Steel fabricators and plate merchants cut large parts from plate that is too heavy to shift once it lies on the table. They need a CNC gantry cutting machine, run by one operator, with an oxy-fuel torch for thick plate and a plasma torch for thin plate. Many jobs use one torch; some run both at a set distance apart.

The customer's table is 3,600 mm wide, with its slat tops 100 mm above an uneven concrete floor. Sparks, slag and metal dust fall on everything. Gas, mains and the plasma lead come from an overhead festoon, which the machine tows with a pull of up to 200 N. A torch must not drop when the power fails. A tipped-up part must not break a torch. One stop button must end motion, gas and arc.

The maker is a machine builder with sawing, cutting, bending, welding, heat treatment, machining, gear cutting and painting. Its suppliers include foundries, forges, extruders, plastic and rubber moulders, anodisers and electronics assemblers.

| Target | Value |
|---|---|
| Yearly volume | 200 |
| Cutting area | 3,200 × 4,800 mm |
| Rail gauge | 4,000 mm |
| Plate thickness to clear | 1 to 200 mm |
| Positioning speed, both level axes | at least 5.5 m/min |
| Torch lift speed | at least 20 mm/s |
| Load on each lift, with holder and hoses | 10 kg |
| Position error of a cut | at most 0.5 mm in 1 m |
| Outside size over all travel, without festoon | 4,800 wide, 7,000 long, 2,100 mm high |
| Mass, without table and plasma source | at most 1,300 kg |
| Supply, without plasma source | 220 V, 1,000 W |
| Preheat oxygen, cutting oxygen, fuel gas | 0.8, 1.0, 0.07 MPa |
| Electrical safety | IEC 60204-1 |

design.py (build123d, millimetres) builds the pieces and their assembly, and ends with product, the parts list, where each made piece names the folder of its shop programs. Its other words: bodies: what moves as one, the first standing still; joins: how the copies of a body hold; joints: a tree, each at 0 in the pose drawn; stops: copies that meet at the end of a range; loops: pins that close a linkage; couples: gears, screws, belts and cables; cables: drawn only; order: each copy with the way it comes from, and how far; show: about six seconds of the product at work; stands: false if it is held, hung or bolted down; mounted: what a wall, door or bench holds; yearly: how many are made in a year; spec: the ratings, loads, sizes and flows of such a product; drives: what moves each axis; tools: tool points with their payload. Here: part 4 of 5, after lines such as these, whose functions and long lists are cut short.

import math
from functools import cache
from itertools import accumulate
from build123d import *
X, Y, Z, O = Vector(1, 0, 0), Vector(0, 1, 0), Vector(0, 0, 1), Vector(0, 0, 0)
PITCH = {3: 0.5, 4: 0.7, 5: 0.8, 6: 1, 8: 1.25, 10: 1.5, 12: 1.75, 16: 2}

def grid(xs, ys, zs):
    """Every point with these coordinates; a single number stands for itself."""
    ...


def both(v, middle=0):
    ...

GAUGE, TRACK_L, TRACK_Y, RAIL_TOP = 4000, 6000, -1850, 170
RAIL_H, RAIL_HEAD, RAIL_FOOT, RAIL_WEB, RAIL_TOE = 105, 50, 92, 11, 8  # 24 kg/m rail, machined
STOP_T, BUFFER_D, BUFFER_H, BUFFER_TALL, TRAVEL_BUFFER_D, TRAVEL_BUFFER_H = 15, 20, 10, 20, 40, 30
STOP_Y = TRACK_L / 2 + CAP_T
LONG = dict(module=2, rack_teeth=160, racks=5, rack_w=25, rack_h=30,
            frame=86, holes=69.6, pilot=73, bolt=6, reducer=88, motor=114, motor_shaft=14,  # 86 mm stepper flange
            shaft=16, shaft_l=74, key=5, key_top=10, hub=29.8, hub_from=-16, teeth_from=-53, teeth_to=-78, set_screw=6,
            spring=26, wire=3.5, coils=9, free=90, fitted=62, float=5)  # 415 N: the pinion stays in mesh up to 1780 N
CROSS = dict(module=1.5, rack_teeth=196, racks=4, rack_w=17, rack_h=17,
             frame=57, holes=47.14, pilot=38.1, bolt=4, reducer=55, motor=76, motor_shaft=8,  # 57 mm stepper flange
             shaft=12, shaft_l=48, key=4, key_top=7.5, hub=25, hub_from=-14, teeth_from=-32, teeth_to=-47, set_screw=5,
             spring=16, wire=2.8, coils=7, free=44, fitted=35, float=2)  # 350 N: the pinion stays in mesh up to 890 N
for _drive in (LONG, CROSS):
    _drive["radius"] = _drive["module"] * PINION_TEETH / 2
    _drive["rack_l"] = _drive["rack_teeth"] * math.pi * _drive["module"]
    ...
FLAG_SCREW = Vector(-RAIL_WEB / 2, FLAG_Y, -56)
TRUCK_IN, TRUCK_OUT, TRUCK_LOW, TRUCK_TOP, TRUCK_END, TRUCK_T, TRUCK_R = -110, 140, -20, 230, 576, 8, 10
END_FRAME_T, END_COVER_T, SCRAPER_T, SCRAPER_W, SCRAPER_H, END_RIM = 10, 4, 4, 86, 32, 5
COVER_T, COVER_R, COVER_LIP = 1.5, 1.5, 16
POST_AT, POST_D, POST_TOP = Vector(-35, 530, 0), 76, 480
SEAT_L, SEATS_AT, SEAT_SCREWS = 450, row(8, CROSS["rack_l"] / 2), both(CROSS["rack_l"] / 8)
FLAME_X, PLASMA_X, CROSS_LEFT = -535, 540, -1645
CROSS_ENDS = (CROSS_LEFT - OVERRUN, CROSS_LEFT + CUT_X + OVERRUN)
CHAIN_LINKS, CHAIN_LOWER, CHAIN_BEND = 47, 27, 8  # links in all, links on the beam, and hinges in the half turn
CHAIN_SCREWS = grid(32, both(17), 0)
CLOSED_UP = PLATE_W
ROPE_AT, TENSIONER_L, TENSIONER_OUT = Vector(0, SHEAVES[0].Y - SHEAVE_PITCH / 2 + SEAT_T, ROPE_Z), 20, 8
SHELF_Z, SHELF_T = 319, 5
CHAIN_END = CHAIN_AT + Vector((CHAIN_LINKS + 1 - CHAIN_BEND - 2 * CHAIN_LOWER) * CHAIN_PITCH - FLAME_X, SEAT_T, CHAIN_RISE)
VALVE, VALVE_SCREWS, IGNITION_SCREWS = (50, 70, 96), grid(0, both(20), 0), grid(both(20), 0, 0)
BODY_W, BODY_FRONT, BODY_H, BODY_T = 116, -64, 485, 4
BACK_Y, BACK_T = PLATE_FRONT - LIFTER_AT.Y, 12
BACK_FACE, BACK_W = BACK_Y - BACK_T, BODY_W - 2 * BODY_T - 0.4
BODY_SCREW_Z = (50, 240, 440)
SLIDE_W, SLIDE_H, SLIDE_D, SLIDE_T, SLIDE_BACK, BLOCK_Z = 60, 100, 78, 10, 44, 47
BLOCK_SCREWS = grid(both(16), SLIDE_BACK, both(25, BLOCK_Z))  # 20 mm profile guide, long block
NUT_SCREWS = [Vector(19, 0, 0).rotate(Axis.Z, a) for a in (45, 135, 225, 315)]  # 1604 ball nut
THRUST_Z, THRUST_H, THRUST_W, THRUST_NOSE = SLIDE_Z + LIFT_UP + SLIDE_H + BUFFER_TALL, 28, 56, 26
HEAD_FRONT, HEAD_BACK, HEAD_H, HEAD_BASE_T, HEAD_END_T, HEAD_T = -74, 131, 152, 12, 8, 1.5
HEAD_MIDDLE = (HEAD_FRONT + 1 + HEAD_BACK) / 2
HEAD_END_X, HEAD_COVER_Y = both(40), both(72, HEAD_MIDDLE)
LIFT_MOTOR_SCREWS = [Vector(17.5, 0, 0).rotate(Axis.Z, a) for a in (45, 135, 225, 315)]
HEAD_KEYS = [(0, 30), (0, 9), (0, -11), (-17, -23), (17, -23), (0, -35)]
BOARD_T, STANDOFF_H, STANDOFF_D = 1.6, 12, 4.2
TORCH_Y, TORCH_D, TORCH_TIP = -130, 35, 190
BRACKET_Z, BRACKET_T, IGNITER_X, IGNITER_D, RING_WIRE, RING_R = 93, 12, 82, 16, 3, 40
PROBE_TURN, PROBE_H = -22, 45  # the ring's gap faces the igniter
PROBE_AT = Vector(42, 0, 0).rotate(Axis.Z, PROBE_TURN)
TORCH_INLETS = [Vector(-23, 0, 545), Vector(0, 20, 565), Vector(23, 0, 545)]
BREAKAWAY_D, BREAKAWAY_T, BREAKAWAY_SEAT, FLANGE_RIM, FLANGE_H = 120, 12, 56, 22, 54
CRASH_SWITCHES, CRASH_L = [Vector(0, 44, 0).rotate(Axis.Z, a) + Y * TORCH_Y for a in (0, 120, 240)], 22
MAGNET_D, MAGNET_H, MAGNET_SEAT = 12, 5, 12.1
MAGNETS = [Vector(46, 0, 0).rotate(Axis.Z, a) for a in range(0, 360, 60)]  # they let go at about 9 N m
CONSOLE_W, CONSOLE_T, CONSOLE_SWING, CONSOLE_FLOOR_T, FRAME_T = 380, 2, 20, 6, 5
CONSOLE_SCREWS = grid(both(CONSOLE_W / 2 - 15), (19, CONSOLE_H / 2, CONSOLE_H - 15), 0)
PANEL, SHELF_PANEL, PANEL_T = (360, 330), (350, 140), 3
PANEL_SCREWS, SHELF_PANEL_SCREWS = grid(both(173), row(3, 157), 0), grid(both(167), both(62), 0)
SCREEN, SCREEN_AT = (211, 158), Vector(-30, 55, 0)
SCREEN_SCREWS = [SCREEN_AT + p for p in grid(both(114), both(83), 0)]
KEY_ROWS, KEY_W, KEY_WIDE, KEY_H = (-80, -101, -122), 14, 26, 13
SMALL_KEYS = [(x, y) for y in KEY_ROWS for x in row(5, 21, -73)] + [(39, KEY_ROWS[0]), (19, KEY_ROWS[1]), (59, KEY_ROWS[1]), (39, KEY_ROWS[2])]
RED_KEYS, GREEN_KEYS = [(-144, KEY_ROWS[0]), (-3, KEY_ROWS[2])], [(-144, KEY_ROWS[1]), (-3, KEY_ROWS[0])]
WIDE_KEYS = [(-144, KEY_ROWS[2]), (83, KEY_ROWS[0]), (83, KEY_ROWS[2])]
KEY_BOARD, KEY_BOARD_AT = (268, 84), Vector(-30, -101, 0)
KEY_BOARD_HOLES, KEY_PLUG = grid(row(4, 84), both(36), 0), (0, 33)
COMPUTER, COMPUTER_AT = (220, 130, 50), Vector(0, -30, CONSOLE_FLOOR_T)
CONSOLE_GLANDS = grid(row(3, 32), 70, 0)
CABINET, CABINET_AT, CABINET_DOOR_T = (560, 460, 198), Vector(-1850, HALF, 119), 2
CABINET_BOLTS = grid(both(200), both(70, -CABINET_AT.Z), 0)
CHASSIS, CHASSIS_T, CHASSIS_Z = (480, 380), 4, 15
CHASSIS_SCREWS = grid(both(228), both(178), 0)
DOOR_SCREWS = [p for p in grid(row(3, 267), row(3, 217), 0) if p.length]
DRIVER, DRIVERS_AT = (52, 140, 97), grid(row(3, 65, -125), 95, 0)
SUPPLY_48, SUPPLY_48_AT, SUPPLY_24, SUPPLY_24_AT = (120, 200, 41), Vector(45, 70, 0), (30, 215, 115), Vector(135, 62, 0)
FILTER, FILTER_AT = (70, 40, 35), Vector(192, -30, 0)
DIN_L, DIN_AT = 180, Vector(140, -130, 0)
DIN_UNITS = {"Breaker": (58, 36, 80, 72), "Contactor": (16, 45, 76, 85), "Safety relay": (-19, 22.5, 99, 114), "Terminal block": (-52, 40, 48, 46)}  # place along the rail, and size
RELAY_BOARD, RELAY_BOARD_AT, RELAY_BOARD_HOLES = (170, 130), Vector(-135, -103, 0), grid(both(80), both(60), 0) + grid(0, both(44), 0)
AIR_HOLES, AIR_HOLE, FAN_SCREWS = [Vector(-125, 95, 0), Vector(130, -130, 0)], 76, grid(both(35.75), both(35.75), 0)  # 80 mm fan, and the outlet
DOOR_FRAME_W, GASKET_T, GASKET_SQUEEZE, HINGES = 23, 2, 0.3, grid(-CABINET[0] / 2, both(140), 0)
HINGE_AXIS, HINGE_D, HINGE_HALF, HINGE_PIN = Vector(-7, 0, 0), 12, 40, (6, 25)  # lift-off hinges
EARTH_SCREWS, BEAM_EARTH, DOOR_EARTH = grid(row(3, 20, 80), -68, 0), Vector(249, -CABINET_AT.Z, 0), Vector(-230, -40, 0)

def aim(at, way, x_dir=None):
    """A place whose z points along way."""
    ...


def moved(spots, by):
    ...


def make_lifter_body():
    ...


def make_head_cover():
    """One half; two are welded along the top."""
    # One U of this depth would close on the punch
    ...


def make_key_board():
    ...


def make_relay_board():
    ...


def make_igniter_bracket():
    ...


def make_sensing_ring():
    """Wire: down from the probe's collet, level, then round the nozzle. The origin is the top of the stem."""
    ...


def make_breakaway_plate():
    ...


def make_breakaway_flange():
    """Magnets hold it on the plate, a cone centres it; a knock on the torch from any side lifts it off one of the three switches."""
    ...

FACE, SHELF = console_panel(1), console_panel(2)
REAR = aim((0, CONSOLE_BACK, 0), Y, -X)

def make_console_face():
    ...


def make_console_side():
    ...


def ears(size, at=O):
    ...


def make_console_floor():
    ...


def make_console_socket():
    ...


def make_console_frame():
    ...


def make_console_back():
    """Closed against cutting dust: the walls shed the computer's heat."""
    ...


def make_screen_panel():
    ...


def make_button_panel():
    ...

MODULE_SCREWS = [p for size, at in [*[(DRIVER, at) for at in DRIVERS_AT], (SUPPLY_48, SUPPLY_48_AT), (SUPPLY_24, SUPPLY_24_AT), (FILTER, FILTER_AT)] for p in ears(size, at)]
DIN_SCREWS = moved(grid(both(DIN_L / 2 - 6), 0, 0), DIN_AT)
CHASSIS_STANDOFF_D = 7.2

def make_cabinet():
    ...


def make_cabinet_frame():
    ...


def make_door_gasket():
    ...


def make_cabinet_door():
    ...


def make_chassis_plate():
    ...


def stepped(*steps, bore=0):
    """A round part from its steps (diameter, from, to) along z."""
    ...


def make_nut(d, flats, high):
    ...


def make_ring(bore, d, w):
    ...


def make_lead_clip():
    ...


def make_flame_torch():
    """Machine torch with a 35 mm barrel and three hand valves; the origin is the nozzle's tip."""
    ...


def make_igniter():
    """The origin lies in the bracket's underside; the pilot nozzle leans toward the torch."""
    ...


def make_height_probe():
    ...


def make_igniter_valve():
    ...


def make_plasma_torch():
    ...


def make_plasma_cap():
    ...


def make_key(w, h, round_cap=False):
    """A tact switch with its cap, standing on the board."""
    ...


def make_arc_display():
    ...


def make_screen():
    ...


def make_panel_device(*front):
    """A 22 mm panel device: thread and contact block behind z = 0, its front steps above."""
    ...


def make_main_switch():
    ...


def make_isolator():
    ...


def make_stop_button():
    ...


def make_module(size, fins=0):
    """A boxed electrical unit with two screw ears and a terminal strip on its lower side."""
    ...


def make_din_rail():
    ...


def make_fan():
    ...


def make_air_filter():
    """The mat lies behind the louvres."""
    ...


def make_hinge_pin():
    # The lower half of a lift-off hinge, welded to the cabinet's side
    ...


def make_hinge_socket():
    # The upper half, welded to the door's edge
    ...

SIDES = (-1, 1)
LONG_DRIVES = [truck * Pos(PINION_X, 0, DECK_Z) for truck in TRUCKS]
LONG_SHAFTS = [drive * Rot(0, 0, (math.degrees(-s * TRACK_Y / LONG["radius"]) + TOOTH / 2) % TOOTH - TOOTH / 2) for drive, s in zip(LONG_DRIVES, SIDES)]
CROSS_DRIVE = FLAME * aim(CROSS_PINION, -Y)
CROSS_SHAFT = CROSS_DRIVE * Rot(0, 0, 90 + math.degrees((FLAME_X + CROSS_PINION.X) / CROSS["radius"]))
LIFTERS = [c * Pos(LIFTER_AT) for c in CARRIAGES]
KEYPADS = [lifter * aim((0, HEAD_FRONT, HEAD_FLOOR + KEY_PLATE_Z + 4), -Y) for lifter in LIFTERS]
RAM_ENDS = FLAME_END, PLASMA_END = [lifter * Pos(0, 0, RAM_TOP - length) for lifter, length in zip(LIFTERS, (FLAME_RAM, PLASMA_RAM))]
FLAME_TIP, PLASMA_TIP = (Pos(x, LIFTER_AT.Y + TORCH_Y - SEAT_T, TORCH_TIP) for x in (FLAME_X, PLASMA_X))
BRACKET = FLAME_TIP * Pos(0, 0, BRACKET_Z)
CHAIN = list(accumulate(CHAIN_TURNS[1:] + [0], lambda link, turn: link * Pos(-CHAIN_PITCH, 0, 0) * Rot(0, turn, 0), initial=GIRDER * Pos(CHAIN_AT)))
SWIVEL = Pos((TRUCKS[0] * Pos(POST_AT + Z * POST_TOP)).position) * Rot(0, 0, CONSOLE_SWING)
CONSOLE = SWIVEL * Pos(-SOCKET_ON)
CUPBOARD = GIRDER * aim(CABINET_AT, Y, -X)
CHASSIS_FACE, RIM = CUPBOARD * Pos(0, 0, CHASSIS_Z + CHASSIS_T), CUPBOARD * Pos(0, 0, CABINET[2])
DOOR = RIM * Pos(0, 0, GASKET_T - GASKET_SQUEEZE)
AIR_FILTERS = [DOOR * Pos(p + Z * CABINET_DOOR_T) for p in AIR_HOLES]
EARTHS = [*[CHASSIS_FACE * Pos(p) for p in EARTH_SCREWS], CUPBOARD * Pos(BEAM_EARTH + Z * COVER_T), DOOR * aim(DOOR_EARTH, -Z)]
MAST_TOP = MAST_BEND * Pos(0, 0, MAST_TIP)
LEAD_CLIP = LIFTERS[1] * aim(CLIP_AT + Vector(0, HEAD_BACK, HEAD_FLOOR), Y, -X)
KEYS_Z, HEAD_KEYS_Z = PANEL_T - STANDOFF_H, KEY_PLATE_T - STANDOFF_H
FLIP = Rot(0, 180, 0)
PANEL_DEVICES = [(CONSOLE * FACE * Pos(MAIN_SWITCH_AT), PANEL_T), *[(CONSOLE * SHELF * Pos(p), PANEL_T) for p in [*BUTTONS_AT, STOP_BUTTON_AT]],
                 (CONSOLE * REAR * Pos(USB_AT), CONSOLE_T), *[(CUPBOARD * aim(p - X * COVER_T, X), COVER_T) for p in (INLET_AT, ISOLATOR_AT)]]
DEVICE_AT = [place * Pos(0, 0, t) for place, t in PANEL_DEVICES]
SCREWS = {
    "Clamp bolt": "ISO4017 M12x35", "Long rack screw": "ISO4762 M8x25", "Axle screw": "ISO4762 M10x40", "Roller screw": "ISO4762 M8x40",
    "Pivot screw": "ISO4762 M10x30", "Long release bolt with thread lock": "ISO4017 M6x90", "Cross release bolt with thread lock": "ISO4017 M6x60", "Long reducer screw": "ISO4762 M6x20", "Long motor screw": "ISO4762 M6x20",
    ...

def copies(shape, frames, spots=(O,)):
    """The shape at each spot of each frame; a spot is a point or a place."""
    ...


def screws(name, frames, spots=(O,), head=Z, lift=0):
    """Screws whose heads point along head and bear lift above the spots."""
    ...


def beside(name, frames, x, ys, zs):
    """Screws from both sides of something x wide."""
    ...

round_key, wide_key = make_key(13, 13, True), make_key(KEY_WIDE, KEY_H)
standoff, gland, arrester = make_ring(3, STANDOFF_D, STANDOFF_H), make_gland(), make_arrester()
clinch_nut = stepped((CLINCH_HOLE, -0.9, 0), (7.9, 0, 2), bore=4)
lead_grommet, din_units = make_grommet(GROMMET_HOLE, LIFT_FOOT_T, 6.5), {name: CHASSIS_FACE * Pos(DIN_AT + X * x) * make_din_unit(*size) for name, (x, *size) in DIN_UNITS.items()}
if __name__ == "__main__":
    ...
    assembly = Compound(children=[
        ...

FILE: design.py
        *copies(round_key, KEYPADS[0], [(*p, HEAD_KEYS_Z) for p in HEAD_KEYS[:1] + HEAD_KEYS[2:]]),  # Yellow key
        KEYPADS[0] * Pos(*HEAD_KEYS[1], HEAD_KEYS_Z) * round_key,  # Red head key-1
        *copies(round_key, KEYPADS[1], [(*p, HEAD_KEYS_Z) for p in HEAD_KEYS[:1] + HEAD_KEYS[2:]]),  # Blue key
        KEYPADS[1] * Pos(*HEAD_KEYS[1], HEAD_KEYS_Z) * make_arc_display(),  # Arc display-1
        *copies(make_head_cover(), LIFTERS, [Pos(0, HEAD_MIDDLE, BODY_H) * Rot(0, 0, turn) for turn in (0, 180)]),  # Head cover
        *beside("Panel screw", LIFTERS, BODY_W, HEAD_COVER_Y, BODY_H + HEAD_BASE_T / 2),  # Panel screw
        *copies(make_lifter_body(), LIFTERS),  # Lifter body
        *beside("Body screw", LIFTERS, BODY_W, BACK_Y - BACK_T / 2, BODY_SCREW_Z),  # Body screw

        FLAME_TIP * make_flame_torch(),  # Flame torch-1
        *copies(arrester, FLAME_TIP, TORCH_INLETS[:2]),  # Oxygen arrester
        FLAME_TIP * Pos(TORCH_INLETS[2]) * arrester,  # Fuel arrester-1
        BRACKET * make_igniter_bracket(),  # Igniter bracket-1
        BRACKET * Pos(IGNITER_X, 0, 0) * make_igniter(),  # Igniter-1
        BRACKET * Pos(IGNITER_X, 0, 50) * make_igniter_valve(),  # Igniter valve-1
        *screws("Bracket set screw", BRACKET, [Vector(-TORCH_D / 2, 0, BRACKET_T / 2)], -X, 10),  # Bracket set screw
        *screws("Bracket set screw", BRACKET, [Vector(IGNITER_X + IGNITER_D / 2, 0, BRACKET_T / 2)], X, 10),  # Bracket set screw
        BRACKET * Pos(PROBE_AT) * make_height_probe(),  # Height probe-1
        BRACKET * Pos(PROBE_AT + Z * 30) * Rot(0, 0, PROBE_TURN - 17) * make_sensing_ring(),  # Sensing ring-1
        *copies(make_breakaway_plate(), RAM_ENDS),  # Breakaway plate
        *screws("Breakaway screw", RAM_ENDS, NUT_SCREWS, -Z, BREAKAWAY_T),  # Breakaway screw
        *copies(stepped((12, 0, CRASH_L)), RAM_ENDS, [aim(p - Z, -Z) for p in CRASH_SWITCHES]),  # Collision switch
        *copies(make_nut(12, 18, 6), RAM_ENDS, [aim(p - Z * BREAKAWAY_T, -Z) for p in CRASH_SWITCHES]),  # Switch nut
        *copies(make_breakaway_flange(), RAM_ENDS, [Y * TORCH_Y]),  # Breakaway flange
        *copies(stepped((MAGNET_D, 0, MAGNET_H)), RAM_ENDS, moved(MAGNETS, Y * TORCH_Y)),  # Magnet
        *screws("Torch set screw", RAM_ENDS, [Vector(0, TORCH_Y - TORCH_D / 2, FLANGE_H - 8)], -Y, 12),  # Torch set screw
        PLASMA_TIP * make_plasma_torch(),  # Plasma torch-1
        PLASMA_TIP * make_plasma_cap(),  # Plasma shield cap-1
        LEAD_CLIP * make_lead_clip(),  # Lead clip-1
        *screws("Clip screw with thread lock", LEAD_CLIP, lift=2),  # Clip screw with thread lock

        CONSOLE * make_console_floor(),  # Console floor-1
        SWIVEL * make_console_socket(),  # Console socket-1
        *screws("Socket set screw", SWIVEL, grid(0, POST_D / 2, (-30, -62)), Y, 10),  # Socket set screw
        CONSOLE * make_console_face(),  # Console face-1
        *copies(clinch_nut, CONSOLE * FACE, [aim(p - Z * CONSOLE_T, -Z) for p in PANEL_SCREWS]),  # Clinch nut
        *copies(clinch_nut, CONSOLE * SHELF, [aim(p - Z * CONSOLE_T, -Z) for p in SHELF_PANEL_SCREWS]),  # Clinch nut
        *copies(make_console_side(), CONSOLE, grid(both((CONSOLE_W - CONSOLE_T) / 2), 0, 0)),  # Console side
        CONSOLE * REAR * make_console_frame(),  # Console frame-1
        CONSOLE * REAR * make_console_back(),  # Console back-1
        *screws("Cover screw with thread lock", CONSOLE * REAR, CONSOLE_SCREWS, Z, CONSOLE_T),  # Cover screw with thread lock
        *copies(gland, CONSOLE * REAR, moved(CONSOLE_GLANDS, Z * CONSOLE_T)),  # Gland
        *copies(make_nut(16, 22, 5), CONSOLE * REAR, moved(CONSOLE_GLANDS, -Z * 5)),  # Gland nut
        CONSOLE * FACE * make_screen_panel(),  # Screen panel-1
        CONSOLE * SHELF * make_button_panel(),  # Button panel-1
        *screws("Panel screw", CONSOLE * FACE, PANEL_SCREWS, Z, PANEL_T),  # Panel screw
        *screws("Panel screw", CONSOLE * SHELF, SHELF_PANEL_SCREWS, Z, PANEL_T),  # Panel screw
        CONSOLE * FACE * Pos(SCREEN_AT) * make_screen(),  # Screen-1
        *screws("Screen screw", CONSOLE * FACE, SCREEN_SCREWS, -Z, 2),  # Screen screw
        *copies(standoff, CONSOLE * FACE * Pos(KEY_BOARD_AT), [aim(p + Z * PANEL_T, -Z) for p in KEY_BOARD_HOLES]),  # Standoff
        CONSOLE * FACE * Pos(KEY_BOARD_AT + Z * KEYS_Z) * FLIP * make_key_board(),  # Key board-1
        *screws("Board screw with thread lock", CONSOLE * FACE * Pos(KEY_BOARD_AT), KEY_BOARD_HOLES, -Z, BOARD_T - KEYS_Z),  # Board screw with thread lock
        *copies(make_key(KEY_W, KEY_H), CONSOLE * FACE, [(*p, KEYS_Z) for p in SMALL_KEYS]),  # Small key
        *copies(wide_key, CONSOLE * FACE, [(*p, KEYS_Z) for p in WIDE_KEYS]),  # Wide key
        *copies(wide_key, CONSOLE * FACE, [(*p, KEYS_Z) for p in RED_KEYS]),  # Red key
        *copies(wide_key, CONSOLE * FACE, [(*p, KEYS_Z) for p in GREEN_KEYS]),  # Green key
        DEVICE_AT[0] * make_main_switch(),  # Main switch-1
        *copies(make_panel_device((29, 0, 8), (23, 8, 12)), DEVICE_AT[1:3]),  # Start button
        DEVICE_AT[3] * make_stop_button(),  # Emergency stop button-1
        DEVICE_AT[4] * make_panel_device((29, 0, 6)),  # USB socket-1
        DEVICE_AT[5] * make_panel_device((30, 0, 14)),  # Mains inlet-1
        DEVICE_AT[6] * make_isolator(),  # Mains isolator-1
        *copies(make_nut(22, 27, 5), [place for place, t in PANEL_DEVICES], [-Z * 5]),  # Device nut
        CONSOLE * Pos(COMPUTER_AT) * make_module(COMPUTER, 4),  # Computer-1
        *screws("Module screw", CONSOLE, ears(COMPUTER, COMPUTER_AT), Z, 2),  # Module screw

        CUPBOARD * make_cabinet(),  # Cabinet-1
        RIM * make_cabinet_frame(),  # Cabinet frame-1
        *copies(make_hinge_pin(), RIM, HINGES),  # Hinge pin half
        *copies(make_hinge_socket(), RIM, HINGES),  # Hinge socket half
        RIM * make_door_gasket(),  # Door gasket-1
        *screws("Cabinet screw with thread lock", CUPBOARD, CABINET_BOLTS, Z, COVER_T),  # Cabinet screw with thread lock
        *copies(make_ring(5, CHASSIS_STANDOFF_D, CHASSIS_Z), CUPBOARD, CHASSIS_SCREWS),  # Chassis standoff
        CUPBOARD * Pos(0, 0, CHASSIS_Z) * make_chassis_plate(),  # Chassis plate-1
        *screws("Wall screw with thread lock", CHASSIS_FACE, CHASSIS_SCREWS),  # Wall screw with thread lock
        *copies(make_module(DRIVER, 9), CHASSIS_FACE, DRIVERS_AT),  # Stepper driver
        CHASSIS_FACE * Pos(SUPPLY_48_AT) * make_module(SUPPLY_48),  # Motor supply-1
        CHASSIS_FACE * Pos(SUPPLY_24_AT) * make_module(SUPPLY_24),  # Control supply-1
        CHASSIS_FACE * Pos(FILTER_AT) * make_module(FILTER),  # Mains filter-1
        *screws("Module screw", CHASSIS_FACE, MODULE_SCREWS, Z, 2),  # Module screw
        CHASSIS_FACE * Pos(DIN_AT) * make_din_rail(),  # DIN rail-1
        *screws("Module screw", CHASSIS_FACE, DIN_SCREWS, Z, 1),  # Module screw
        din_units["Breaker"],  # Breaker-1
        din_units["Contactor"],  # Contactor-1
        din_units["Safety relay"],  # Safety relay-1
        din_units["Terminal block"],  # Terminal block-1
        *copies(make_ring(4.3, 10, 1), EARTHS),  # Earth terminal
        *copies(make_ring(4.3, 8, 0.5), EARTHS, [Z]),  # Toothed washer
        *screws("Earth screw", EARTHS[:4], lift=1.5),  # Earth screw
        *screws("Earth screw", DOOR, [DOOR_EARTH], Z, CABINET_DOOR_T),  # Earth screw
        EARTHS[4] * Pos(0, 0, 1.5) * make_nut(4, 7, 3.2),  # Earth nut-1
        *copies(standoff, CHASSIS_FACE * Pos(RELAY_BOARD_AT), moved(RELAY_BOARD_HOLES, -Z * CHASSIS_T)),  # Standoff
        CHASSIS_FACE * Pos(RELAY_BOARD_AT + Z * (STANDOFF_H - CHASSIS_T)) * make_relay_board(),  # Relay board-1
        *screws("Board screw with thread lock", CHASSIS_FACE * Pos(RELAY_BOARD_AT), RELAY_BOARD_HOLES, Z, STANDOFF_H - CHASSIS_T + BOARD_T),  # Board screw with thread lock
        DOOR * make_cabinet_door(),  # Cabinet door-1
        *screws("Door screw", DOOR, DOOR_SCREWS, Z, CABINET_DOOR_T),  # Door screw
        DOOR * Pos(AIR_HOLES[0]) * make_fan(),  # Fan-1
        *copies(clinch_nut, DOOR * Pos(AIR_HOLES[1]), [aim(p, -Z) for p in FAN_SCREWS]),  # Clinch nut
        *copies(make_air_filter(), AIR_FILTERS),  # Air filter
        *screws("Body screw", AIR_FILTERS, FAN_SCREWS, Z, 2),  # Body screw
    ])


# ---- Pieces
YELLOW, RED, BLACK, GREY, DARK, ZINC = "#f7cf00 paint", "#ee4a35 paint", "#202126 paint", "#a6a8b4 paint", "#37332f paint", "zinc steel"
S235, DC01, C45, ALU, ALU_SHEET, INOX = "mild steel S235", "steel DC01", "steel C45", "aluminium 6061-T6", "aluminium 5052-H32", "stainless steel 304"
MADE = [
    (S235, DARK, "Rail bed, Bed cap, Levelling plate, Packer, Push block, End stop"),
    (S235, "blackened steel", "Limit flag, Fishplate"),
    (S235, ZINC, "Rail clamp, Long swing plate, Pinion housing, Cross swing plate, Spring lug, Breakaway plate, Chassis plate"),
    (C45, "blackened steel", "Long rack, Cross rack, Long pinion, Cross pinion"),
    (C45, "steel", "Wheel, Axle"),
    ("free-cutting steel 11SMnPb30", "blackened steel", "Axle spacer, Bearing sleeve, Eccentric bush, Roller spacer, Pivot bush, Spring cup"),
    ("spring steel", "blackened steel", "Travel spring, Drive spring"),
    (S235, RED, "Truck shell, Truck side, End frame, Wheel cheek, Roller bar, Floating roller bar, Drive deck, Pedestal side, Pedestal hatch side, Pedestal saddle, Pedestal pad, Console post, Console socket"),
    (DC01, RED, "Drive cover, Pedestal cover"),
    (S235, YELLOW, "Beam, Upper guide seat, Lower guide seat, Beam foot, Lid frame, Cross flag, Cross stop, Mast, Mast tip, Mast foot, Tow lug"),
    (ALU_SHEET, GREY, "End cover, Beam lid, Flame key plate, Plasma key plate"),
    (ALU_SHEET, "#858998 paint", "Screen panel, Button panel"),
    ("rubber NBR", "black rubber", "Ram wiper, Door gasket"),
    ("brass C260", BLACK, "Scraper"),
    (INOX, "stainless steel", "Post foot, Festoon post, Post arm, Crush sleeve, Head cover, Sensing ring"),
    ("galvanised steel DX51D", ZINC, "Hose tray"),
    (ALU, "aluminium", "Driven plate, Follower plate, Link block, Follower block, Lifter slide, Bearing block, Head base, Igniter bracket"),
    (ALU, "black anodised", "Lifter back, Lifter body, Lifter foot, Flame ram, Plasma ram, Head front, Head back, Breakaway flange"),
    (DC01, BLACK, "Valve hood, Hood side, Console face, Console side, Console back, Cabinet, Cabinet door"),
    (S235, BLACK, "Valve shelf, Console floor, Console frame, Cabinet frame"),
    ("FR4", "green", "Relay board, Key board, Lifter board"),
]


def bought(name, finish, grams, *threads, material="steel", **more):
    return {"bought": name, "finish": finish, "material": material, "grams": grams, **({"threads": [t for group in threads for t in group]} if threads else {}), **more}


def threads(d, spots, way, length, male=False, pitch=None):
    return [{"male": male, "d": d, "pitch": pitch or PITCH[d], "from": list(Vector(p)), "to": list(Vector(p) + way * length)} for p in spots]


def drive_units(name, drive, motor, reducer, grams):
    taps = threads(drive["bolt"], moved(drive["corners"], Z * drive["reducer"]), -Z, 16)
    return {f"{name} motor": bought(motor, BLACK, grams[0]), f"{name} motor rotor": bought(motor, "steel", grams[1]),
            f"{name} reducer": bought(reducer, "aluminium", grams[2], taps), f"{name} reducer input": bought(reducer, "steel", grams[3]), f"{name} reducer output": bought(reducer, "steel", grams[4])}


DEVICE_THREAD = threads(22, [O], -Z, 14, True, 1.5)
LIFT_MOTOR, BALL_SCREW, PLASMA_TORCH = "DC gear motor 24 V 20 W 3000 rpm with 6:1 gearhead, power-off brake 0.1 N m 6 W and suppression capacitors", "ball screw 1604", "plasma machine torch 120 A, 35 mm barrel, with ohmic contact shield"
DRAG_CHAIN = "drag chain 30 x 60, pitch 45, bend radius 110, with end brackets"
BOUGHT = {
    **{name: {"bought": size} for name, size in SCREWS.items()},
    **{name: {"bought": size} for name, size in {
        "Dowel": "ISO2338 10x30", "Rail dowel": "ISO2338 10x20", "Hanger nut": "ISO7040 M6", "Earth nut": "ISO4032 M4", "Clinch nut": "CLINCH M4", "Switch nut": "ISO4035 M12x1", "Standoff": "STANDOFF M3x12", "Chassis standoff": "STANDOFF M5x15",
        "Gland": "GLAND M16", "Magnet": "MAGNET 12x5", "Screw bearing outer ring": "BEARING 6001", "Screw bearing inner ring": "BEARING 6001"}.items()},
    "Rail": bought("light rail 24 kg/m, 3 m, head machined and web drilled", "#4a443f paint", 71000, threads(8, [FLAG_SCREW], X, RAIL_WEB)),
    "Buffer": bought("rubber buffer 20 x 10 with M6 stud", "black rubber", 9, threads(6, [O], -Z, 8, True), material="rubber"),
    "Lift buffer": bought("rubber buffer 20 x 20 with M6 stud", "black rubber", 13, threads(6, [O], -Z, 8, True), material="rubber"),
    "Travel buffer": bought("rubber buffer 40 x 30 with M8 stud", "black rubber", 65, threads(8, [O], -Z, 10, True), material="rubber"),
    "Release washer": bought("wide washer ISO 7094 M6", ZINC, 5),
    "Pinion bearing outer ring": bought("sealed ball bearing 6806-2RS, 30 x 42 x 7", "steel", 14),
    "Pinion bearing inner ring": bought("sealed ball bearing 6806-2RS, 30 x 42 x 7", "steel", 12),
    "Wheel bearing outer ring": bought("shielded ball bearing 6007-2Z C3, 35 x 62 x 14", "steel", 80),
    "Wheel bearing inner ring": bought("shielded ball bearing 6007-2Z C3, 35 x 62 x 14", "steel", 75),
    "Side roller": bought("track roller bearing LR5201-2RS, 12 x 35 x 16", "steel", 75),
    "Guide roller": bought("grooved track roller bearing LFR5201-12, 12 x 35 x 16", "steel", 70),
    "Sheave": bought("rope sheave 70 for 3 mm rope, with sealed ball bearing, bore 8", ZINC, 230),
    "Follower rope": bought("stainless wire rope 3 mm, 7 x 19, with two swaged nipples", "stainless steel", 270, material="stainless steel 304", flexible=True),
    "Rope tensioner": bought("hollow rope adjusting screw M6 x 20 with locking patch", ZINC, 4, threads(6, [O], -Z, TENSIONER_L, True)),
    **drive_units("Long", LONG, "stepper motor 86 mm, 8 N m, 6 A", "planetary reducer 10:1, 86 mm frame, clamp collar input, extended output shaft 16 x 74", (2500, 1100, 1900, 400, 600)),
    **drive_units("Cross", CROSS, "stepper motor 57 mm, 2 N m, 3 A", "planetary reducer 10:1, 57 mm frame, clamp collar input, extended output shaft 12 x 48", (780, 320, 520, 110, 170)),
    "Home switch": bought("inductive home and limit switch M12, 24 V, normally closed", "chrome", 45, threads(12, [O], Z, 62, True, 1)),
    "Collision switch": bought("inductive switch M12 x 22, range 4 mm, 24 V", "chrome", 18, threads(12, [O], Z, CRASH_L, True, 1)),
    "Cross limit switch": bought("inductive home and limit switch, block type, range 4 mm, 24 V, normally closed", "#7a2a30 plastic", 50, material="ABS"),
    "Lift limit switch": bought("inductive limit switch, block type, range 5 mm, 24 V, normally closed", "black plastic", 25, material="ABS"),
    "Blanking plug": bought("rubber blanking plug 26", "#f7cf00 plastic", 4, material="rubber"),
    "Cable bush": bought("cable grommet 26", "black rubber", 4, material="rubber"),
    "Lead grommet": bought("cable grommet 11", "black rubber", 1, material="rubber"),
    "Lead clip": bought("rubber-lined P-clip 14", ZINC, 9),
    "Mast grommet": bought("cable grommet 40", "black rubber", 5, material="rubber"),
    "Mast grip": bought("split rubber cable clamp insert 54 x 54 for five lines", "black rubber", 85, material="rubber"),
    "Cross guide": bought("round-shaft linear guide strip, 12 mm hardened shaft, 3700 long", "#77706e paint", 8300),
    "Festoon track": bought("galvanised festoon C-track 40 x 40", "#cfd0de paint", 8800),
    "Trolley": bought("festoon trolley for 40 mm C-track, with snap hook", ZINC, 220),  # its rollers turn and its hook swings
    "Regulator": bought("oxygen regulator 1.6 MPa with gauge and G1/4 hose unions", "brass", 650, material="brass"),
    "Fuel regulator": bought("fuel gas regulator 0.15 MPa with 0.25 MPa gauge and left-handed G1/4 hose unions", "brass", 650, material="brass"),
    "Lead socket": bought("plasma torch central connector", "black plastic", 250, material="PA6"),
    "Arc interface": bought("isolated arc voltage divider 50:1 with start pulse filter and ohmic plate sensor, 24 V 3 W", "black plastic", 260, material="PA6"),
    "Chain link": bought(DRAG_CHAIN, "black plastic", 34, material="PA6-GF30"),
    "Chain pin": bought("drag chain pin 16 x 5", "#e6dc3c plastic", 1.3, material="acetal (POM)"),
    "Chain fixed end": bought(DRAG_CHAIN, "black plastic", 30, material="PA6-GF30"),
    "Chain moving end": bought(DRAG_CHAIN, "black plastic", 75, threads(5, moved(CHAIN_SCREWS, Z * (SHELF_Z - CHAIN_END.Z)), Z, 14), material="PA6-GF30"),
    "Clamp knob": bought("star knob 40 with M8 x 35 stud and brass tip", "black plastic", 38, threads(8, [Z * 5], Z, 30, True)),
    "Valve block": bought("manifold of four gas solenoid valves 24 V 6 W, 1.6 MPa, with G1/4 hose unions and terminal box", "brass", 1900, threads(5, VALVE_SCREWS, Z, 12), material="brass"),
    "Ignition unit": bought("spark ignition unit 24 V 10 W", "black plastic", 120, threads(5, IGNITION_SCREWS, -Z, 12), material="PBT-GF30"),
    "Lift rail": bought("profile rail 20 mm, HGR20 x 340", "steel", 750),
    "Lift block": bought("profile rail block 20 mm, HGH20HA with wipers", "steel", 390, threads(5, moved(BLOCK_SCREWS, Vector(0, -BACK_FACE, -BLOCK_Z)), Y, 7)),
    "Ball screw": bought(BALL_SCREW, "steel", 470, threads(12, [Z * THRUST_H], Z, 11, True, 1)),
    "Ball nut": bought(BALL_SCREW, "steel", 190),
    "Lock nut": bought("ball screw lock nut M12 x 1 with locking screw", "blackened steel", 12, threads(12, [O], Z, 8, pitch=1)),
    "Shim ring": bought("support ring DIN 988 12 x 17 x 1", "steel", 1),
    "Coupling": bought("Oldham coupling 25 x 34 with clamp hubs, bores 8", "aluminium", 38, material="aluminium"),
    "Lift motor": bought(LIFT_MOTOR, ZINC, 680, threads(4, LIFT_MOTOR_SCREWS, Z, 10)),
    "Lift motor shaft": bought(LIFT_MOTOR, "steel", 40),
    **{name: bought("tact switch 12 x 12 with solid key cap", f"{colour} plastic", 2, material="ABS") for name, colour in {
        "Yellow key": "#e3d935", "Red head key": "#c0202c", "Blue key": "#4cc8d8", "Small key": "#3b3d48", "Wide key": "#2b2c33", "Red key": "#e8404e", "Green key": "#17a556"}.items()},
    "Arc display": bought("three-digit voltmeter module 24 V, scaled for a 50:1 divider", "#3a3034 plastic", 8, material="ABS"),
    "Flame torch": bought("oxy-fuel machine torch, 35 mm barrel, three valves, with nozzle", "brass", 1700, threads(16, TORCH_INLETS, Z, 12, True, 1.5), material="brass"),
    "Oxygen arrester": bought("flashback arrester for oxygen M16 x 1.5", "#1c5fd0 paint", 95, threads(16, [O], Z, 13, pitch=1.5), material="brass"),
    "Fuel arrester": bought("flashback arrester for fuel gas M16 x 1.5 left-hand", "#d8262c paint", 95, threads(16, [O], Z, 13, pitch=1.5), material="brass"),
    "Igniter": bought("pilot igniter with spark electrode", "stainless steel", 110, threads(10, [Z * 50], Z, 8, True, 1), material="brass"),
    "Igniter valve": bought("needle valve M10 x 1", "brass", 70, threads(10, [O], Z, 9, pitch=1), material="brass"),
    "Height probe": bought("capacitive height probe 24 V, M10 x 1, with collet clamp for a 3 mm ring", "stainless steel", 35, threads(10, [O], Z, BRACKET_T, True, 1)),
    "Plasma torch": bought(PLASMA_TORCH, "#a87a48 paint", 1100, material="brass"),
    "Plasma shield cap": bought(PLASMA_TORCH, "#cdbfa5 paint", 120, material="brass"),
    "Gland nut": bought("gland lock nut M16 x 1.5", "black plastic", 2, threads(16, [O], Z, 5, pitch=1.5), material="PA6"),
    "Device nut": bought("panel nut M22 x 1.5", "black plastic", 3, threads(22, [O], Z, 5, pitch=1.5), material="PA6"),
    "Screen": bought("LCD screen 10.4 inch, 24 V 8 W", "#bfe6fb plastic", 520, material="PC"),
    "Main switch": bought("rotary on-off switch 22 mm, 24 V 10 A", "#e0243a plastic", 50, DEVICE_THREAD, material="PC"),
    "Start button": bought("push button 22 mm, 24 V", "#12b060 plastic", 35, DEVICE_THREAD, material="PC"),
    "Emergency stop button": bought("latching emergency stop button 22 mm, two break contacts", "#f0404c plastic", 55, DEVICE_THREAD, material="PC"),
    "USB socket": bought("USB panel socket 22 mm", "black plastic", 20, DEVICE_THREAD, material="PC"),
    "Mains inlet": bought("mains inlet plug 22 mm, 250 V 10 A, with earth", "chrome", 45, DEVICE_THREAD, material="zinc"),
    "Mains isolator": bought("lockable rotary mains isolator switch 22 mm, two poles, 250 V 16 A", "#e0243a plastic", 90, DEVICE_THREAD, material="PC"),
    "Computer": bought("industrial CNC computer 24 V 30 W", "aluminium", 1400, material="aluminium"),
    "Stepper driver": bought("stepper driver 80 V 7 A", BLACK, 600, material="aluminium"),
    "Motor supply": bought("power supply 220 V to 48 V 600 W", "aluminium", 1000, material="aluminium"),
    "Control supply": bought("power supply 220 V to 24 V 350 W", "aluminium", 760, material="aluminium"),
    "Mains filter": bought("mains filter 250 V 10 A", ZINC, 200),
    "DIN rail": bought("DIN rail 35 x 7.5", ZINC, 50),
    "Breaker": bought("circuit breaker, two poles, 250 V 10 A, with rail clip", "white plastic", 220, material="PA6"),
    "Contactor": bought("contactor 250 V 12 A, coil 24 V with suppressor, mirror contact and rail clip", "#d9d9d2 plastic", 350, material="PA6"),
    "Safety relay": bought("two-channel emergency stop safety relay 24 V, monitored reset, four contacts 6 A and a signal contact, with rail clip", "#f2c200 plastic", 190, material="PA6"),
    "Terminal block": bought("terminal block, six ways, 24 A, with rail clip", "grey plastic", 70, material="PA6"),
    "Earth terminal": bought("earth ring terminal M4", "brass", 0.5, material="brass"),
    "Toothed washer": bought("toothed lock washer DIN 6797 A 4.3", ZINC, 0.1),
    "Fan": bought("fan 80 mm 24 V 2 W", "black plastic", 80, threads(4, FAN_SCREWS, -Z, 25), material="PBT-GF30"),
    "Air filter": bought("louvred vent 120 x 120 with filter mat, IP54, for an 80 mm fan", "#2b2c33 plastic", 70, material="ABS"),
    "Hinge pin half": bought("weld-on lift-off hinge 12 x 80, pin half", BLACK, 42), "Hinge socket half": bought("weld-on lift-off hinge 12 x 80, socket half", BLACK, 30),
}


# ---- Order of assembly
def some(name, count=1, k=0, after=0):
    """The k-th lot of that many copies, counted on from copy number after."""
    return [f"{name}-{after + k * count + n + 1}" for n in range(count)]


def one(names, k=0):
    return [f"{name}-{k + 1}" for name in names.split(", ")]


def put(what, way=Z, travel=60):
    return {"put": what, "from": list(way), "travel": travel}


def first(what):
    return {"put": what}


def group(name, steps, way=Z, travel=60, path=None):
    return [{"group": name, "steps": steps}, {"put": [f"@{name}"], "path": [list(p) for p in path]} if path else put([f"@{name}"], way, travel)]


def facing(place, way=Z):
    return (place * Pos(way)).position - place.position


def track_steps(k):
    x, y = X * SIDES[k], Y * SIDES[k]
    return group(f"track {k + 1}", [
        first(one("Rail bed", k)), put(some("Levelling plate", 5, k) + some("Packer", 6, k)), put(some("Push block", 10, k) + some("Jack screw", 10, k), Z, 80),
        *[step for e, s in enumerate(SIDES) for step in (put(one("Bed cap", 2 * k + e), y * s), put(one("End stop", 2 * k + e), y * s), put(one("Rail", 2 * k + e), Z, 130))],
        *[step for e, s in enumerate(SIDES) for step in (put(one("Travel buffer", 2 * k + e), y * -s), put(some("Rail set screw", 5, 2 * k + e), x * s))],
        put(some("Rail clamp", 10, k), Z, 120), put(some("Clamp bolt", 10, k), Z, 120),
        put(some("Long rack", 5, k)[::2], x), put(some("Long rack", 5, k)[1::2], x), put(some("Limit flag", 2, k) + one("Fishplate", k), -x),
        put(some("Long rack screw", 18, k) + some("Rail dowel", 2, k) + some("Fishplate screw", 2, k) + some("Flag screw with thread lock", 2, k), -x)], Z, 200)


def drive_steps(name, k, place, shaft):
    up = facing(place)
    housing, gear = [], [put(one(f"{name} pinion", k), -up, 80)]
    if name == "Long":
        housing, gear = [put(one("Pinion housing", k), -up)], group(f"pinion {k + 1}", [first(one("Long pinion", k)), put(one("Pinion bearing outer ring, Pinion bearing inner ring", k), up)], -up, 80)
    return [
        first(one(f"{name} swing plate", k)), *housing, put(one(f"{name} reducer, {name} reducer input, {name} reducer output", k), up, 90),
        *[{"put": some(f"{name} reducer screw", 2, 2 * k + e), "path": [list(up * 21), list(facing(place, X) * 40 * s)]} for e, s in enumerate(SIDES)],
        put(one(f"{name} motor, {name} motor rotor", k), up), put(some(f"{name} motor screw", 4, k), up, 130),
        *gear, put(one(f"{name} pinion screw with thread lock", k), facing(shaft, X), 20)]


def wheel_steps(n, x):
    rings = lambda e: one("Wheel bearing outer ring, Wheel bearing inner ring", 2 * n + e)
    return [first(one("Wheel", n)), put(rings(0), -x, 30), put(one("Bearing sleeve", n), x), put(rings(1), x, 30), put(one("Axle", n), x, 110),
            put(one("Axle spacer", 2 * n), -x, 40), put(one("Axle spacer", 2 * n + 1), x, 40)]


ROLLER_BARS = [some("Roller bar", 2), some("Floating roller bar", 2)]


def truck_steps(k):
    x, y = X * SIDES[k], Y * SIDES[k]
    ends = [(2 * k + e, y * s) for e, s in enumerate(SIDES)]
    return [
        first(one("Truck shell", k)), put(one("Truck side", k), -x), put(some("Wheel cheek", 4, k), -Z, 260), put(one("Drive deck", k) + ROLLER_BARS[k], -Z),
        *[put(one("End frame", n), way, 30) for n, way in ends],
        put(one("Pedestal saddle", k)), put(one("Pedestal side", k), -x), put(one("Pedestal hatch side", k), x), put(one("Pedestal pad", k)), *([put(["Console post-1"])] if k == 0 else []),
        put(some("Dowel", 2, k)),
        *[step for n, way in ends for step in group(f"wheel {n + 1}", wheel_steps(n, x), -Z, 170)], put(some("Axle screw", 4, k), -Z, 120),
        *[put(some(name, 4, k), -Z) for name in ("Roller spacer", "Side roller", "Eccentric bush", "Roller screw")],
        put(one("Home switch", k), -Z, 80), put(one("Switch nut", k), -Z),
        *[{"put": one(name, k), "path": [list(x * -6), list(Z * -60)]} for name in ("Spring cup", "Travel spring")],
        *group(f"long drive {k + 1}", drive_steps("Long", k, LONG_DRIVES[k], LONG_SHAFTS[k]), path=[x * -7, Z * -260]),
        put(some("Pivot bush", 2, k), -Z), put(some("Pivot screw", 2, k), -Z),
        *group(f"release bolt {k + 1}", [first(one("Long release bolt with thread lock", k)), put(one("Release washer", k), -x, 100)], x, 100),
        put(one("Drive cover, Pedestal cover", k), x), put(some("Cover screw with thread lock", 4, k) + some("Cover screw with thread lock", 4, k, 8), x),
        *[put(some(name, count, n), way, 30) for n, way in ends for name, count in (("End cover", 1), ("End cover screw", 4), ("Scraper", 1), ("Scraper screw", 2))]]


SEATS = [some(f"{name} guide seat", len(SEATS_AT)) for name in ("Upper", "Lower")]

def beam_steps():
    return [
        *group("beam", [first(["Beam-1"]), put(some("Beam foot", 2), -Z), put(["Lid frame-1"], -X), put(["Lid frame-2"], X), put(SEATS[0] + SEATS[1], -Y), put(some("Cable bush", 2, 3), -Z)]),
        put(["Squaring screw with thread lock-1", "Squaring screw with thread lock-4"], Y), put(["Squaring screw with thread lock-2", "Squaring screw with thread lock-3"], -Y), put(some("Beam bolt", 12), Z, 300), put(some("Blanking plug", 9)),
        put(["Cable bush-1"], -Y), put(["Cable bush-2"]), put(["Cable bush-3"], Y),
        *[put(some(name, count, k), X * s) for k, s in enumerate(SIDES) for name, count in (("Beam lid", 1), ("Lid screw", 4))],
        put(some("Cross guide", 2) + some("Cross flag", 2), -Y), put(some("Guide screw", 32) + some("Cross flag screw", 4), -Y), put(some("Cross rack", 4)[::2], -Y), put(some("Cross rack", 4)[1::2], -Y), put(some("Cross rack screw", 16), -Y),
        put(some("Cross stop", 2) + some("Sheave", 2)), put(some("Stop screw", 4) + some("Sheave screw", 2)), put(["Buffer-1"], X), put(["Buffer-2"], -X)]


def keypad_steps(k):
    keys = some("Yellow key", 5) + ["Red head key-1"] if k == 0 else some("Blue key", 5) + ["Arc display-1"]
    return [
        first([("Flame key plate-1", "Plasma key plate-1")[k]]), put(some("Standoff", 4, k), -Y),
        *group(f"lifter board {k + 1}", [first(one("Lifter board", k)), put(keys, -Y)], Y), put(some("Board screw with thread lock", 4, k), Y)]


def lifter_steps(k):
    rings = lambda e: one("Screw bearing outer ring, Screw bearing inner ring", 2 * k + e)
    head = [first(one("Head base", k)), put(one("Lift motor, Lift motor shaft", k)), put(one("Head front, Head back", k)), put(some("Head screw", 4, k) + some("Lift motor screw", 4, k), -Z), put(one("Gland", k), Y)]
    return [
        first(one("Lifter back", k)), put(one("Lift rail", k) + some("Lift limit switch", 2, k), -Y), put(some("Lift rail screw", 6, k) + some("Switch screw", 4, k), -Y),
        put(one("Lift block", k), Z, 380), put(one("Lifter slide", k), -Y), put(some("Slide screw", 4, k), -Y),
        put(one("Lifter foot", k), -Y), put(some("Foot screw", 2, k), Y), put(one("Lift buffer", 2 * k), Z, 20), put(one("Ram wiper, Lead grommet", k), -Z),
        put([("Flame ram-1", "Plasma ram-1")[k]], -Z, 230), put(one("Ball screw, Ball nut", k), Z, 400), put(some("Nut screw", 4, k), Z, 60),
        *group(f"bearing block {k + 1}", [first(one("Bearing block", k)), put(rings(0), -Z), put(rings(1)), put(one("Lift buffer", 2 * k + 1), -Z)], Z, 110),
        put(some("Bearing block screw", 2, k), Y), put(one("Shim ring", k), Z, 80), put(one("Lock nut", k), Z, 80), put(one("Coupling", k)),
        *group(f"head {k + 1}", head), put(some("Head base screw", 2, k), Z, 150),
        *group(f"keypad {k + 1}", keypad_steps(k), -Y), put(some("Board screw with thread lock", 4, k, 8), -Y),
        *group(f"head cover {k + 1}", [first(one("Head cover", 2 * k)), put(one("Head cover", 2 * k + 1), -X)], Z, 160), *[put(some("Panel screw", 2, 2 * k + e), X * s) for e, s in enumerate(SIDES)]]


def rollers(k, upper, ways):
    """Spacer, roller, bush and screw of a carriage's upper or lower pair."""
    lot = lambda name, after: some(name, 4, k, after)[upper::2]
    return [put(lot(name, after), way, 45) for (name, after), way in zip((("Roller spacer", 8), ("Guide roller", 0), ("Eccentric bush", 8), ("Roller screw", 8)), ways)]


def carriage_steps(k):
    own = [
        first([("Driven plate-1", "Follower plate-1")[k]]), put([("Link block-1", "Follower block-1")[k]], Y), put(some("Link screw", 2, k) + one("Lead grommet", 2 + k), -Y), *rollers(k, 1, [Y] * 4),
        put(one("Cross limit switch", k), Y), put(some("Cross switch screw", 2, k), Y),
        *group(f"lifter {k + 1}", lifter_steps(k), -Y), put(some("Lifter screw", 4, k), -Y),
        put(one("Lifter body", k), -Y, 160), *[put(some("Body screw", 3, 2 * k + e), X * s) for e, s in enumerate(SIDES)]]
    lower = [step for n in (4 * k, 4 * k + 2) for step in group(f"roller {n + 1}", [first(one("Eccentric bush", 8 + n)), put(one("Guide roller", n), -Y), put(one("Roller spacer", 8 + n), -Y)], -Z)]
    return [*group(f"carriage {k + 1}", own, path=[Z * 12, -Y * 150]), *lower, *rollers(k, 0, [Y] * 4)[3:]]


def breakaway_steps(k):
    return [
        put(one("Breakaway plate", k), -Z), put(some("Breakaway screw", 4, k), -Z), put(some("Collision switch", 3, k), -Z), put(some("Switch nut", 3, k, 2), -Z),
        *group(f"breakaway flange {k + 1}", [first(one("Breakaway flange", k)), put(some("Magnet", 6, k), -Z)])]


def flame_steps():
    bracket = [first(["Igniter bracket-1"]), put(["Igniter-1"], -Z, 70), put(["Igniter valve-1", "Height probe-1"]), put(["Sensing ring-1"], -Z), put(["Bracket set screw-2"], X)]
    return [
        *group("cross drive", drive_steps("Cross", 0, CROSS_DRIVE, CROSS_SHAFT), -Y), put(["Pivot bush-5"], -Y), put(["Pivot screw-5"], -Y),
        put(["Spring lug-1"], -Y), put(some("Lug screw", 2), -Y), put(["Drive spring-1"], -Y), put(["Cross release bolt with thread lock-1"], -Z, 70),
        put(["Valve shelf-1"], Y, 120), put(some("Shelf screw with thread lock", 2), Y), put(["Valve block-1", "Cable bush-6"]),
        put(some("Valve screw", 2) + ["Ignition unit-1"], -Z), put(some("Valve screw", 2, 1)),
        *breakaway_steps(0), put(["Flame torch-1"], Z, 335), put(["Torch set screw-1"], -Y),
        put(some("Oxygen arrester", 2) + ["Fuel arrester-1"]), *group("igniter", bracket, -Z, 120), put(["Bracket set screw-1"], -X)]


def plasma_steps():
    return [
        *breakaway_steps(1), put(["Plasma torch-1", "Plasma shield cap-1"], Z, 200), put(["Torch set screw-2"], -Y)]


def console_steps():
    x, y, face, shelf = facing(CONSOLE, X), facing(CONSOLE, Y), facing(CONSOLE * FACE), facing(CONSOLE * SHELF)
    keys = some("Small key", len(SMALL_KEYS)) + some("Wide key", 3) + some("Red key", 2) + some("Green key", 2)
    screen = [
        first(["Screen panel-1"]), put(some("Standoff", 8, 0, 8), face), put(["Screen-1"], -face), put(some("Screen screw", 4), -face),
        *group("key board", [first(["Key board-1"]), put(keys, face)], -face), put(some("Board screw with thread lock", 8, 0, 16), -face), put(["Main switch-1"], face), put(["Device nut-1"], -face)]
    buttons = [first(["Button panel-1"]), put(some("Start button", 2) + ["Emergency stop button-1"], shelf), put(some("Device nut", 3, 0, 1), -shelf)]
    back = [first(["Console back-1"]), put(some("Gland", 3, 0, 2) + ["USB socket-1"], y), put(some("Gland nut", 3) + ["Device nut-5"], -y)]
    return group("console", [
        first(["Console floor-1"]), put(["Console socket-1"], -Z),
        *group("console face", [first(["Console face-1"]), put(some("Clinch nut", 6), -face, 10), put(some("Clinch nut", 4, 0, 6), -shelf, 10)], -y), put(["Console frame-1"], y), put(["Console side-1"], -x), put(["Console side-2"], x),
        {"put": ["Computer-1"], "path": [list(Z * 35), list(y * 220)]}, {"put": some("Module screw", 2), "path": [list(Z * 70), list(y * 220)]},
        *group("screen panel", screen, face), put(some("Panel screw", 6, 0, 8), face), *group("button panel", buttons, shelf), put(some("Panel screw", 4, 0, 14), shelf),
        *group("console back", back, y), put(some("Cover screw with thread lock", 6, 0, 23), y)], Z, 100) + [put(some("Socket set screw", 2), y, 20)]


def cabinet_steps():
    earth = lambda count, after: [put(some(name, count, 0, after), Y, 210) for name in ("Earth terminal", "Toothed washer", "Earth screw")]
    chassis = [
        first(["Chassis plate-1"]), put(["DIN rail-1"], Y), put(some("Module screw", 2, 0, 14), Y), *earth(3, 0),
        *[put([name], X, 190) for name in one(", ".join(DIN_UNITS))], put(some("Standoff", 6, 0, 16), -Y),
        put(some("Stepper driver", 3) + one("Motor supply, Control supply, Mains filter, Relay board"), Y, 110), put(some("Module screw", 12, 0, 2) + some("Board screw with thread lock", 6, 0, 24), Y, 110)]
    door = [
        first(["Cabinet door-1"]), put(some("Hinge socket half", 2), X), put(some("Clinch nut", 4, 0, 10) + ["Fan-1"], -Y), put(some("Air filter", 2), Y), put(some("Body screw", 8, 0, 12) + ["Earth screw-5"], Y),
        *[put([c], -Y) for c in ("Earth terminal-5", "Toothed washer-5", "Earth nut-1")]]
    return [
        *group("cabinet", [first(["Cabinet-1"]), put(["Cabinet frame-1"], Y), put(some("Hinge pin half", 2), X), put(some("Chassis standoff", 4), -Y)], Y), put(some("Cabinet screw with thread lock", 4), Y), *earth(1, 3),
        *group("chassis", chassis, Y, 220), put(some("Wall screw with thread lock", 4, 0, 12) + ["Cable bush-4", "Cable bush-5"], Y),
        put(one("Mains inlet, Mains isolator"), -X), {"put": some("Device nut", 2, 0, 5), "path": [list(X * 45), list(Y * 130)]},
        put(["Door gasket-1"], Y), {"group": "door", "steps": door},  # the door is hung open and swung shut
        {**put(["@door"], Z, 35), "turn": {"at": list((RIM * Pos(HINGES[0] + HINGE_AXIS)).position), "axis": list(Z), "angle": -90}}, put(some("Door screw", 8), Y)]


def overhead_steps():
    posts = [step for k in range(3) for step in group(f"post {k + 1}", [first(one("Post foot", k)), put(one("Festoon post", k)), put(one("Post arm", k))], Y)]
    return [
        *group("mast", [first(["Mast foot-1"]), put(["Mast-1"]), put(["Mast tip-1"]), put(["Tow lug-1"], Y)]), {"put": some("Mast screw", 4), "path": [list(Z * 40), list(Y * -60)]},
        put(["Mast grommet-1"], -X), put(["Mast grommet-2"], X), put(["Mast grip-1"], facing(MAST_TOP)),
        *posts, put(some("Post screw with thread lock", 6), Y), put(some("Crush sleeve", 3), -Y), put(["Festoon track-1"], -Z), put(some("Hanger screw", 3), -Z, 100), put(some("Hanger nut", 3)),
        *[put(one("Trolley", k), X, 3100) for k in range(3)], put(["Crush sleeve-4"], -X), put(["Crush sleeve-5"], X), put(some("Hanger screw", 2, 0, 3), -Y), put(some("Hanger nut", 2, 0, 3), Y),
        put(one("Hose tray, Lead socket, Arc interface, Fuel regulator") + some("Regulator", 2), Y, 100), put(some("Cover screw with thread lock", 3, 0, 16) + some("Wall screw with thread lock", 10), Y)]


def named(steps):
    """All copies that these steps put in."""
    return [c for step in steps for c in (named(step["steps"]) if "group" in step else step["put"]) if c[0] != "@"]


TRUCK_STEPS = [step for k in (0, 1) for step in group(f"truck {k + 1}", truck_steps(k), Z, 120)]
GANTRY_STEPS = TRUCK_STEPS + beam_steps() + cabinet_steps() + console_steps()
FLAME_STEPS, PLASMA_STEPS = carriage_steps(0) + flame_steps(), carriage_steps(1) + plasma_steps() + [put([c], Y, 20) for c in one("Lead clip, Clip screw with thread lock")]
LINK_STEPS = [put(one("Rope tensioner", k), X * s, 25) for k, s in enumerate(SIDES)]
LINKS = ["Chain fixed end-1", *some("Chain link", CHAIN_LINKS), "Chain moving end-1"]
HOOD_STEPS = [put(some("Valve screw", 2, 2), -Z), *group("hood", [first(["Valve hood-1"]), put(["Hood side-1"], -Y), put(["Hood side-2"], Y)], Z, 150), put(some("Cover screw with thread lock", 4, 0, 19))]
CHAIN_STEPS = [  # the chain comes ready linked, and is opened only to lay in the hoses
    *group("drag chain", [first(LINKS[:1]), *[{"put": [link], "in_place": "opened"} for link in LINKS[1:]], *[put(some("Chain pin", 2 * len(CHAIN))[e::2], Y * s, 10) for e, s in enumerate(SIDES)]],
           path=[Z * 1, Y * 100, Z * 400]), put(some("Wall screw with thread lock", 2, 5)), *HOOD_STEPS]
ORDER = track_steps(0) + track_steps(1) + GANTRY_STEPS + FLAME_STEPS + PLASMA_STEPS + LINK_STEPS + [{"put": ["Follower rope-1"], "in_place": "threaded"}, put(["Clamp knob-1"])] + CHAIN_STEPS + overhead_steps()

# ---- Bodies and joints
SIDE_NAMES, TORCH_NAMES = ("left", "right"), ("flame", "plasma")
GEARED = [("left", "Long", 0, "gantry", "travel", LONG_DRIVES[0], LONG), ("right", "Long", 1, "gantry", "travel", LONG_DRIVES[1], LONG), ("cross", "Cross", 0, "flame carriage", "cross travel", CROSS_DRIVE, CROSS)]
RAMS = [one("Flame ram, Flame torch, Torch set screw, Fuel arrester, Igniter bracket, Igniter, Igniter valve, Height probe, Sensing ring") + named(breakaway_steps(0)) + some("Oxygen arrester", 2) + some("Bracket set screw", 2),
        ["Plasma ram-1"] + named(plasma_steps())]
MOVING = {
    **{f"wheel {n + 1}": one("Wheel", n) + some("Wheel bearing outer ring", 2, n) for n in range(4)},
    **{f"{side} pinion": one(f"{name} pinion, {name} pinion screw with thread lock, {name} reducer output" + ", Pinion bearing inner ring" * (name == "Long"), k) for side, name, k, *_ in GEARED},
    **{f"{side} rotor": one(f"{name} motor rotor, {name} reducer input", k) for side, name, k, *_ in GEARED},
    **{f"{torch} ram": RAMS[k] + one("Lift block, Lifter slide, Ball nut", k) + some("Slide screw", 4, k) + some("Nut screw", 4, k) for k, torch in enumerate(TORCH_NAMES)},
    **{f"{torch} screw": one("Ball screw, Shim ring, Lock nut, Coupling, Lift motor shaft", k) + some("Screw bearing inner ring", 2, k) for k, torch in enumerate(TORCH_NAMES)},
    **{f"trolley {k + 1}": one("Trolley", k) for k in range(3)},
    **{f"link {k + 1}": one("Chain link", k) + some("Chain pin", 2, k + 1) for k in range(CHAIN_LINKS)},
}


def rest(names):
    return [c for c in names if not any(c in body for body in MOVING.values())]


BODIES = {
    "track": named(track_steps(0) + track_steps(1)), "gantry": rest(named(GANTRY_STEPS + overhead_steps()) + LINKS[:1] + ["Follower rope-1"] + some("Chain pin", 2) + some("Wall screw with thread lock", 2, 5)),
    "flame carriage": rest(named(FLAME_STEPS + LINK_STEPS + HOOD_STEPS) + LINKS[-1:]), "plasma carriage": rest(named(PLASMA_STEPS) + ["Clamp knob-1"]), **MOVING}


def joint(name, kind, on, moves, place, way=Z, **more):
    return {"name": name, "type": kind, "on": on, "moves": moves, "at": list(place.position), "axis": [round(v, 6) for v in facing(place, way)], **more}


TRAVEL = STOP_Y - TRAVEL_BUFFER_H - TRUCK_END - END_COVER_T
LONG_RANGE, CROSS_RANGE = [TRACK_Y - TRAVEL, TRACK_Y + TRAVEL], [x - FLAME_X for x in CROSS_ENDS]
SPACING_RANGE = [x + CLOSED_UP - PLASMA_X for x in (FLAME_X, CROSS_ENDS[1])]
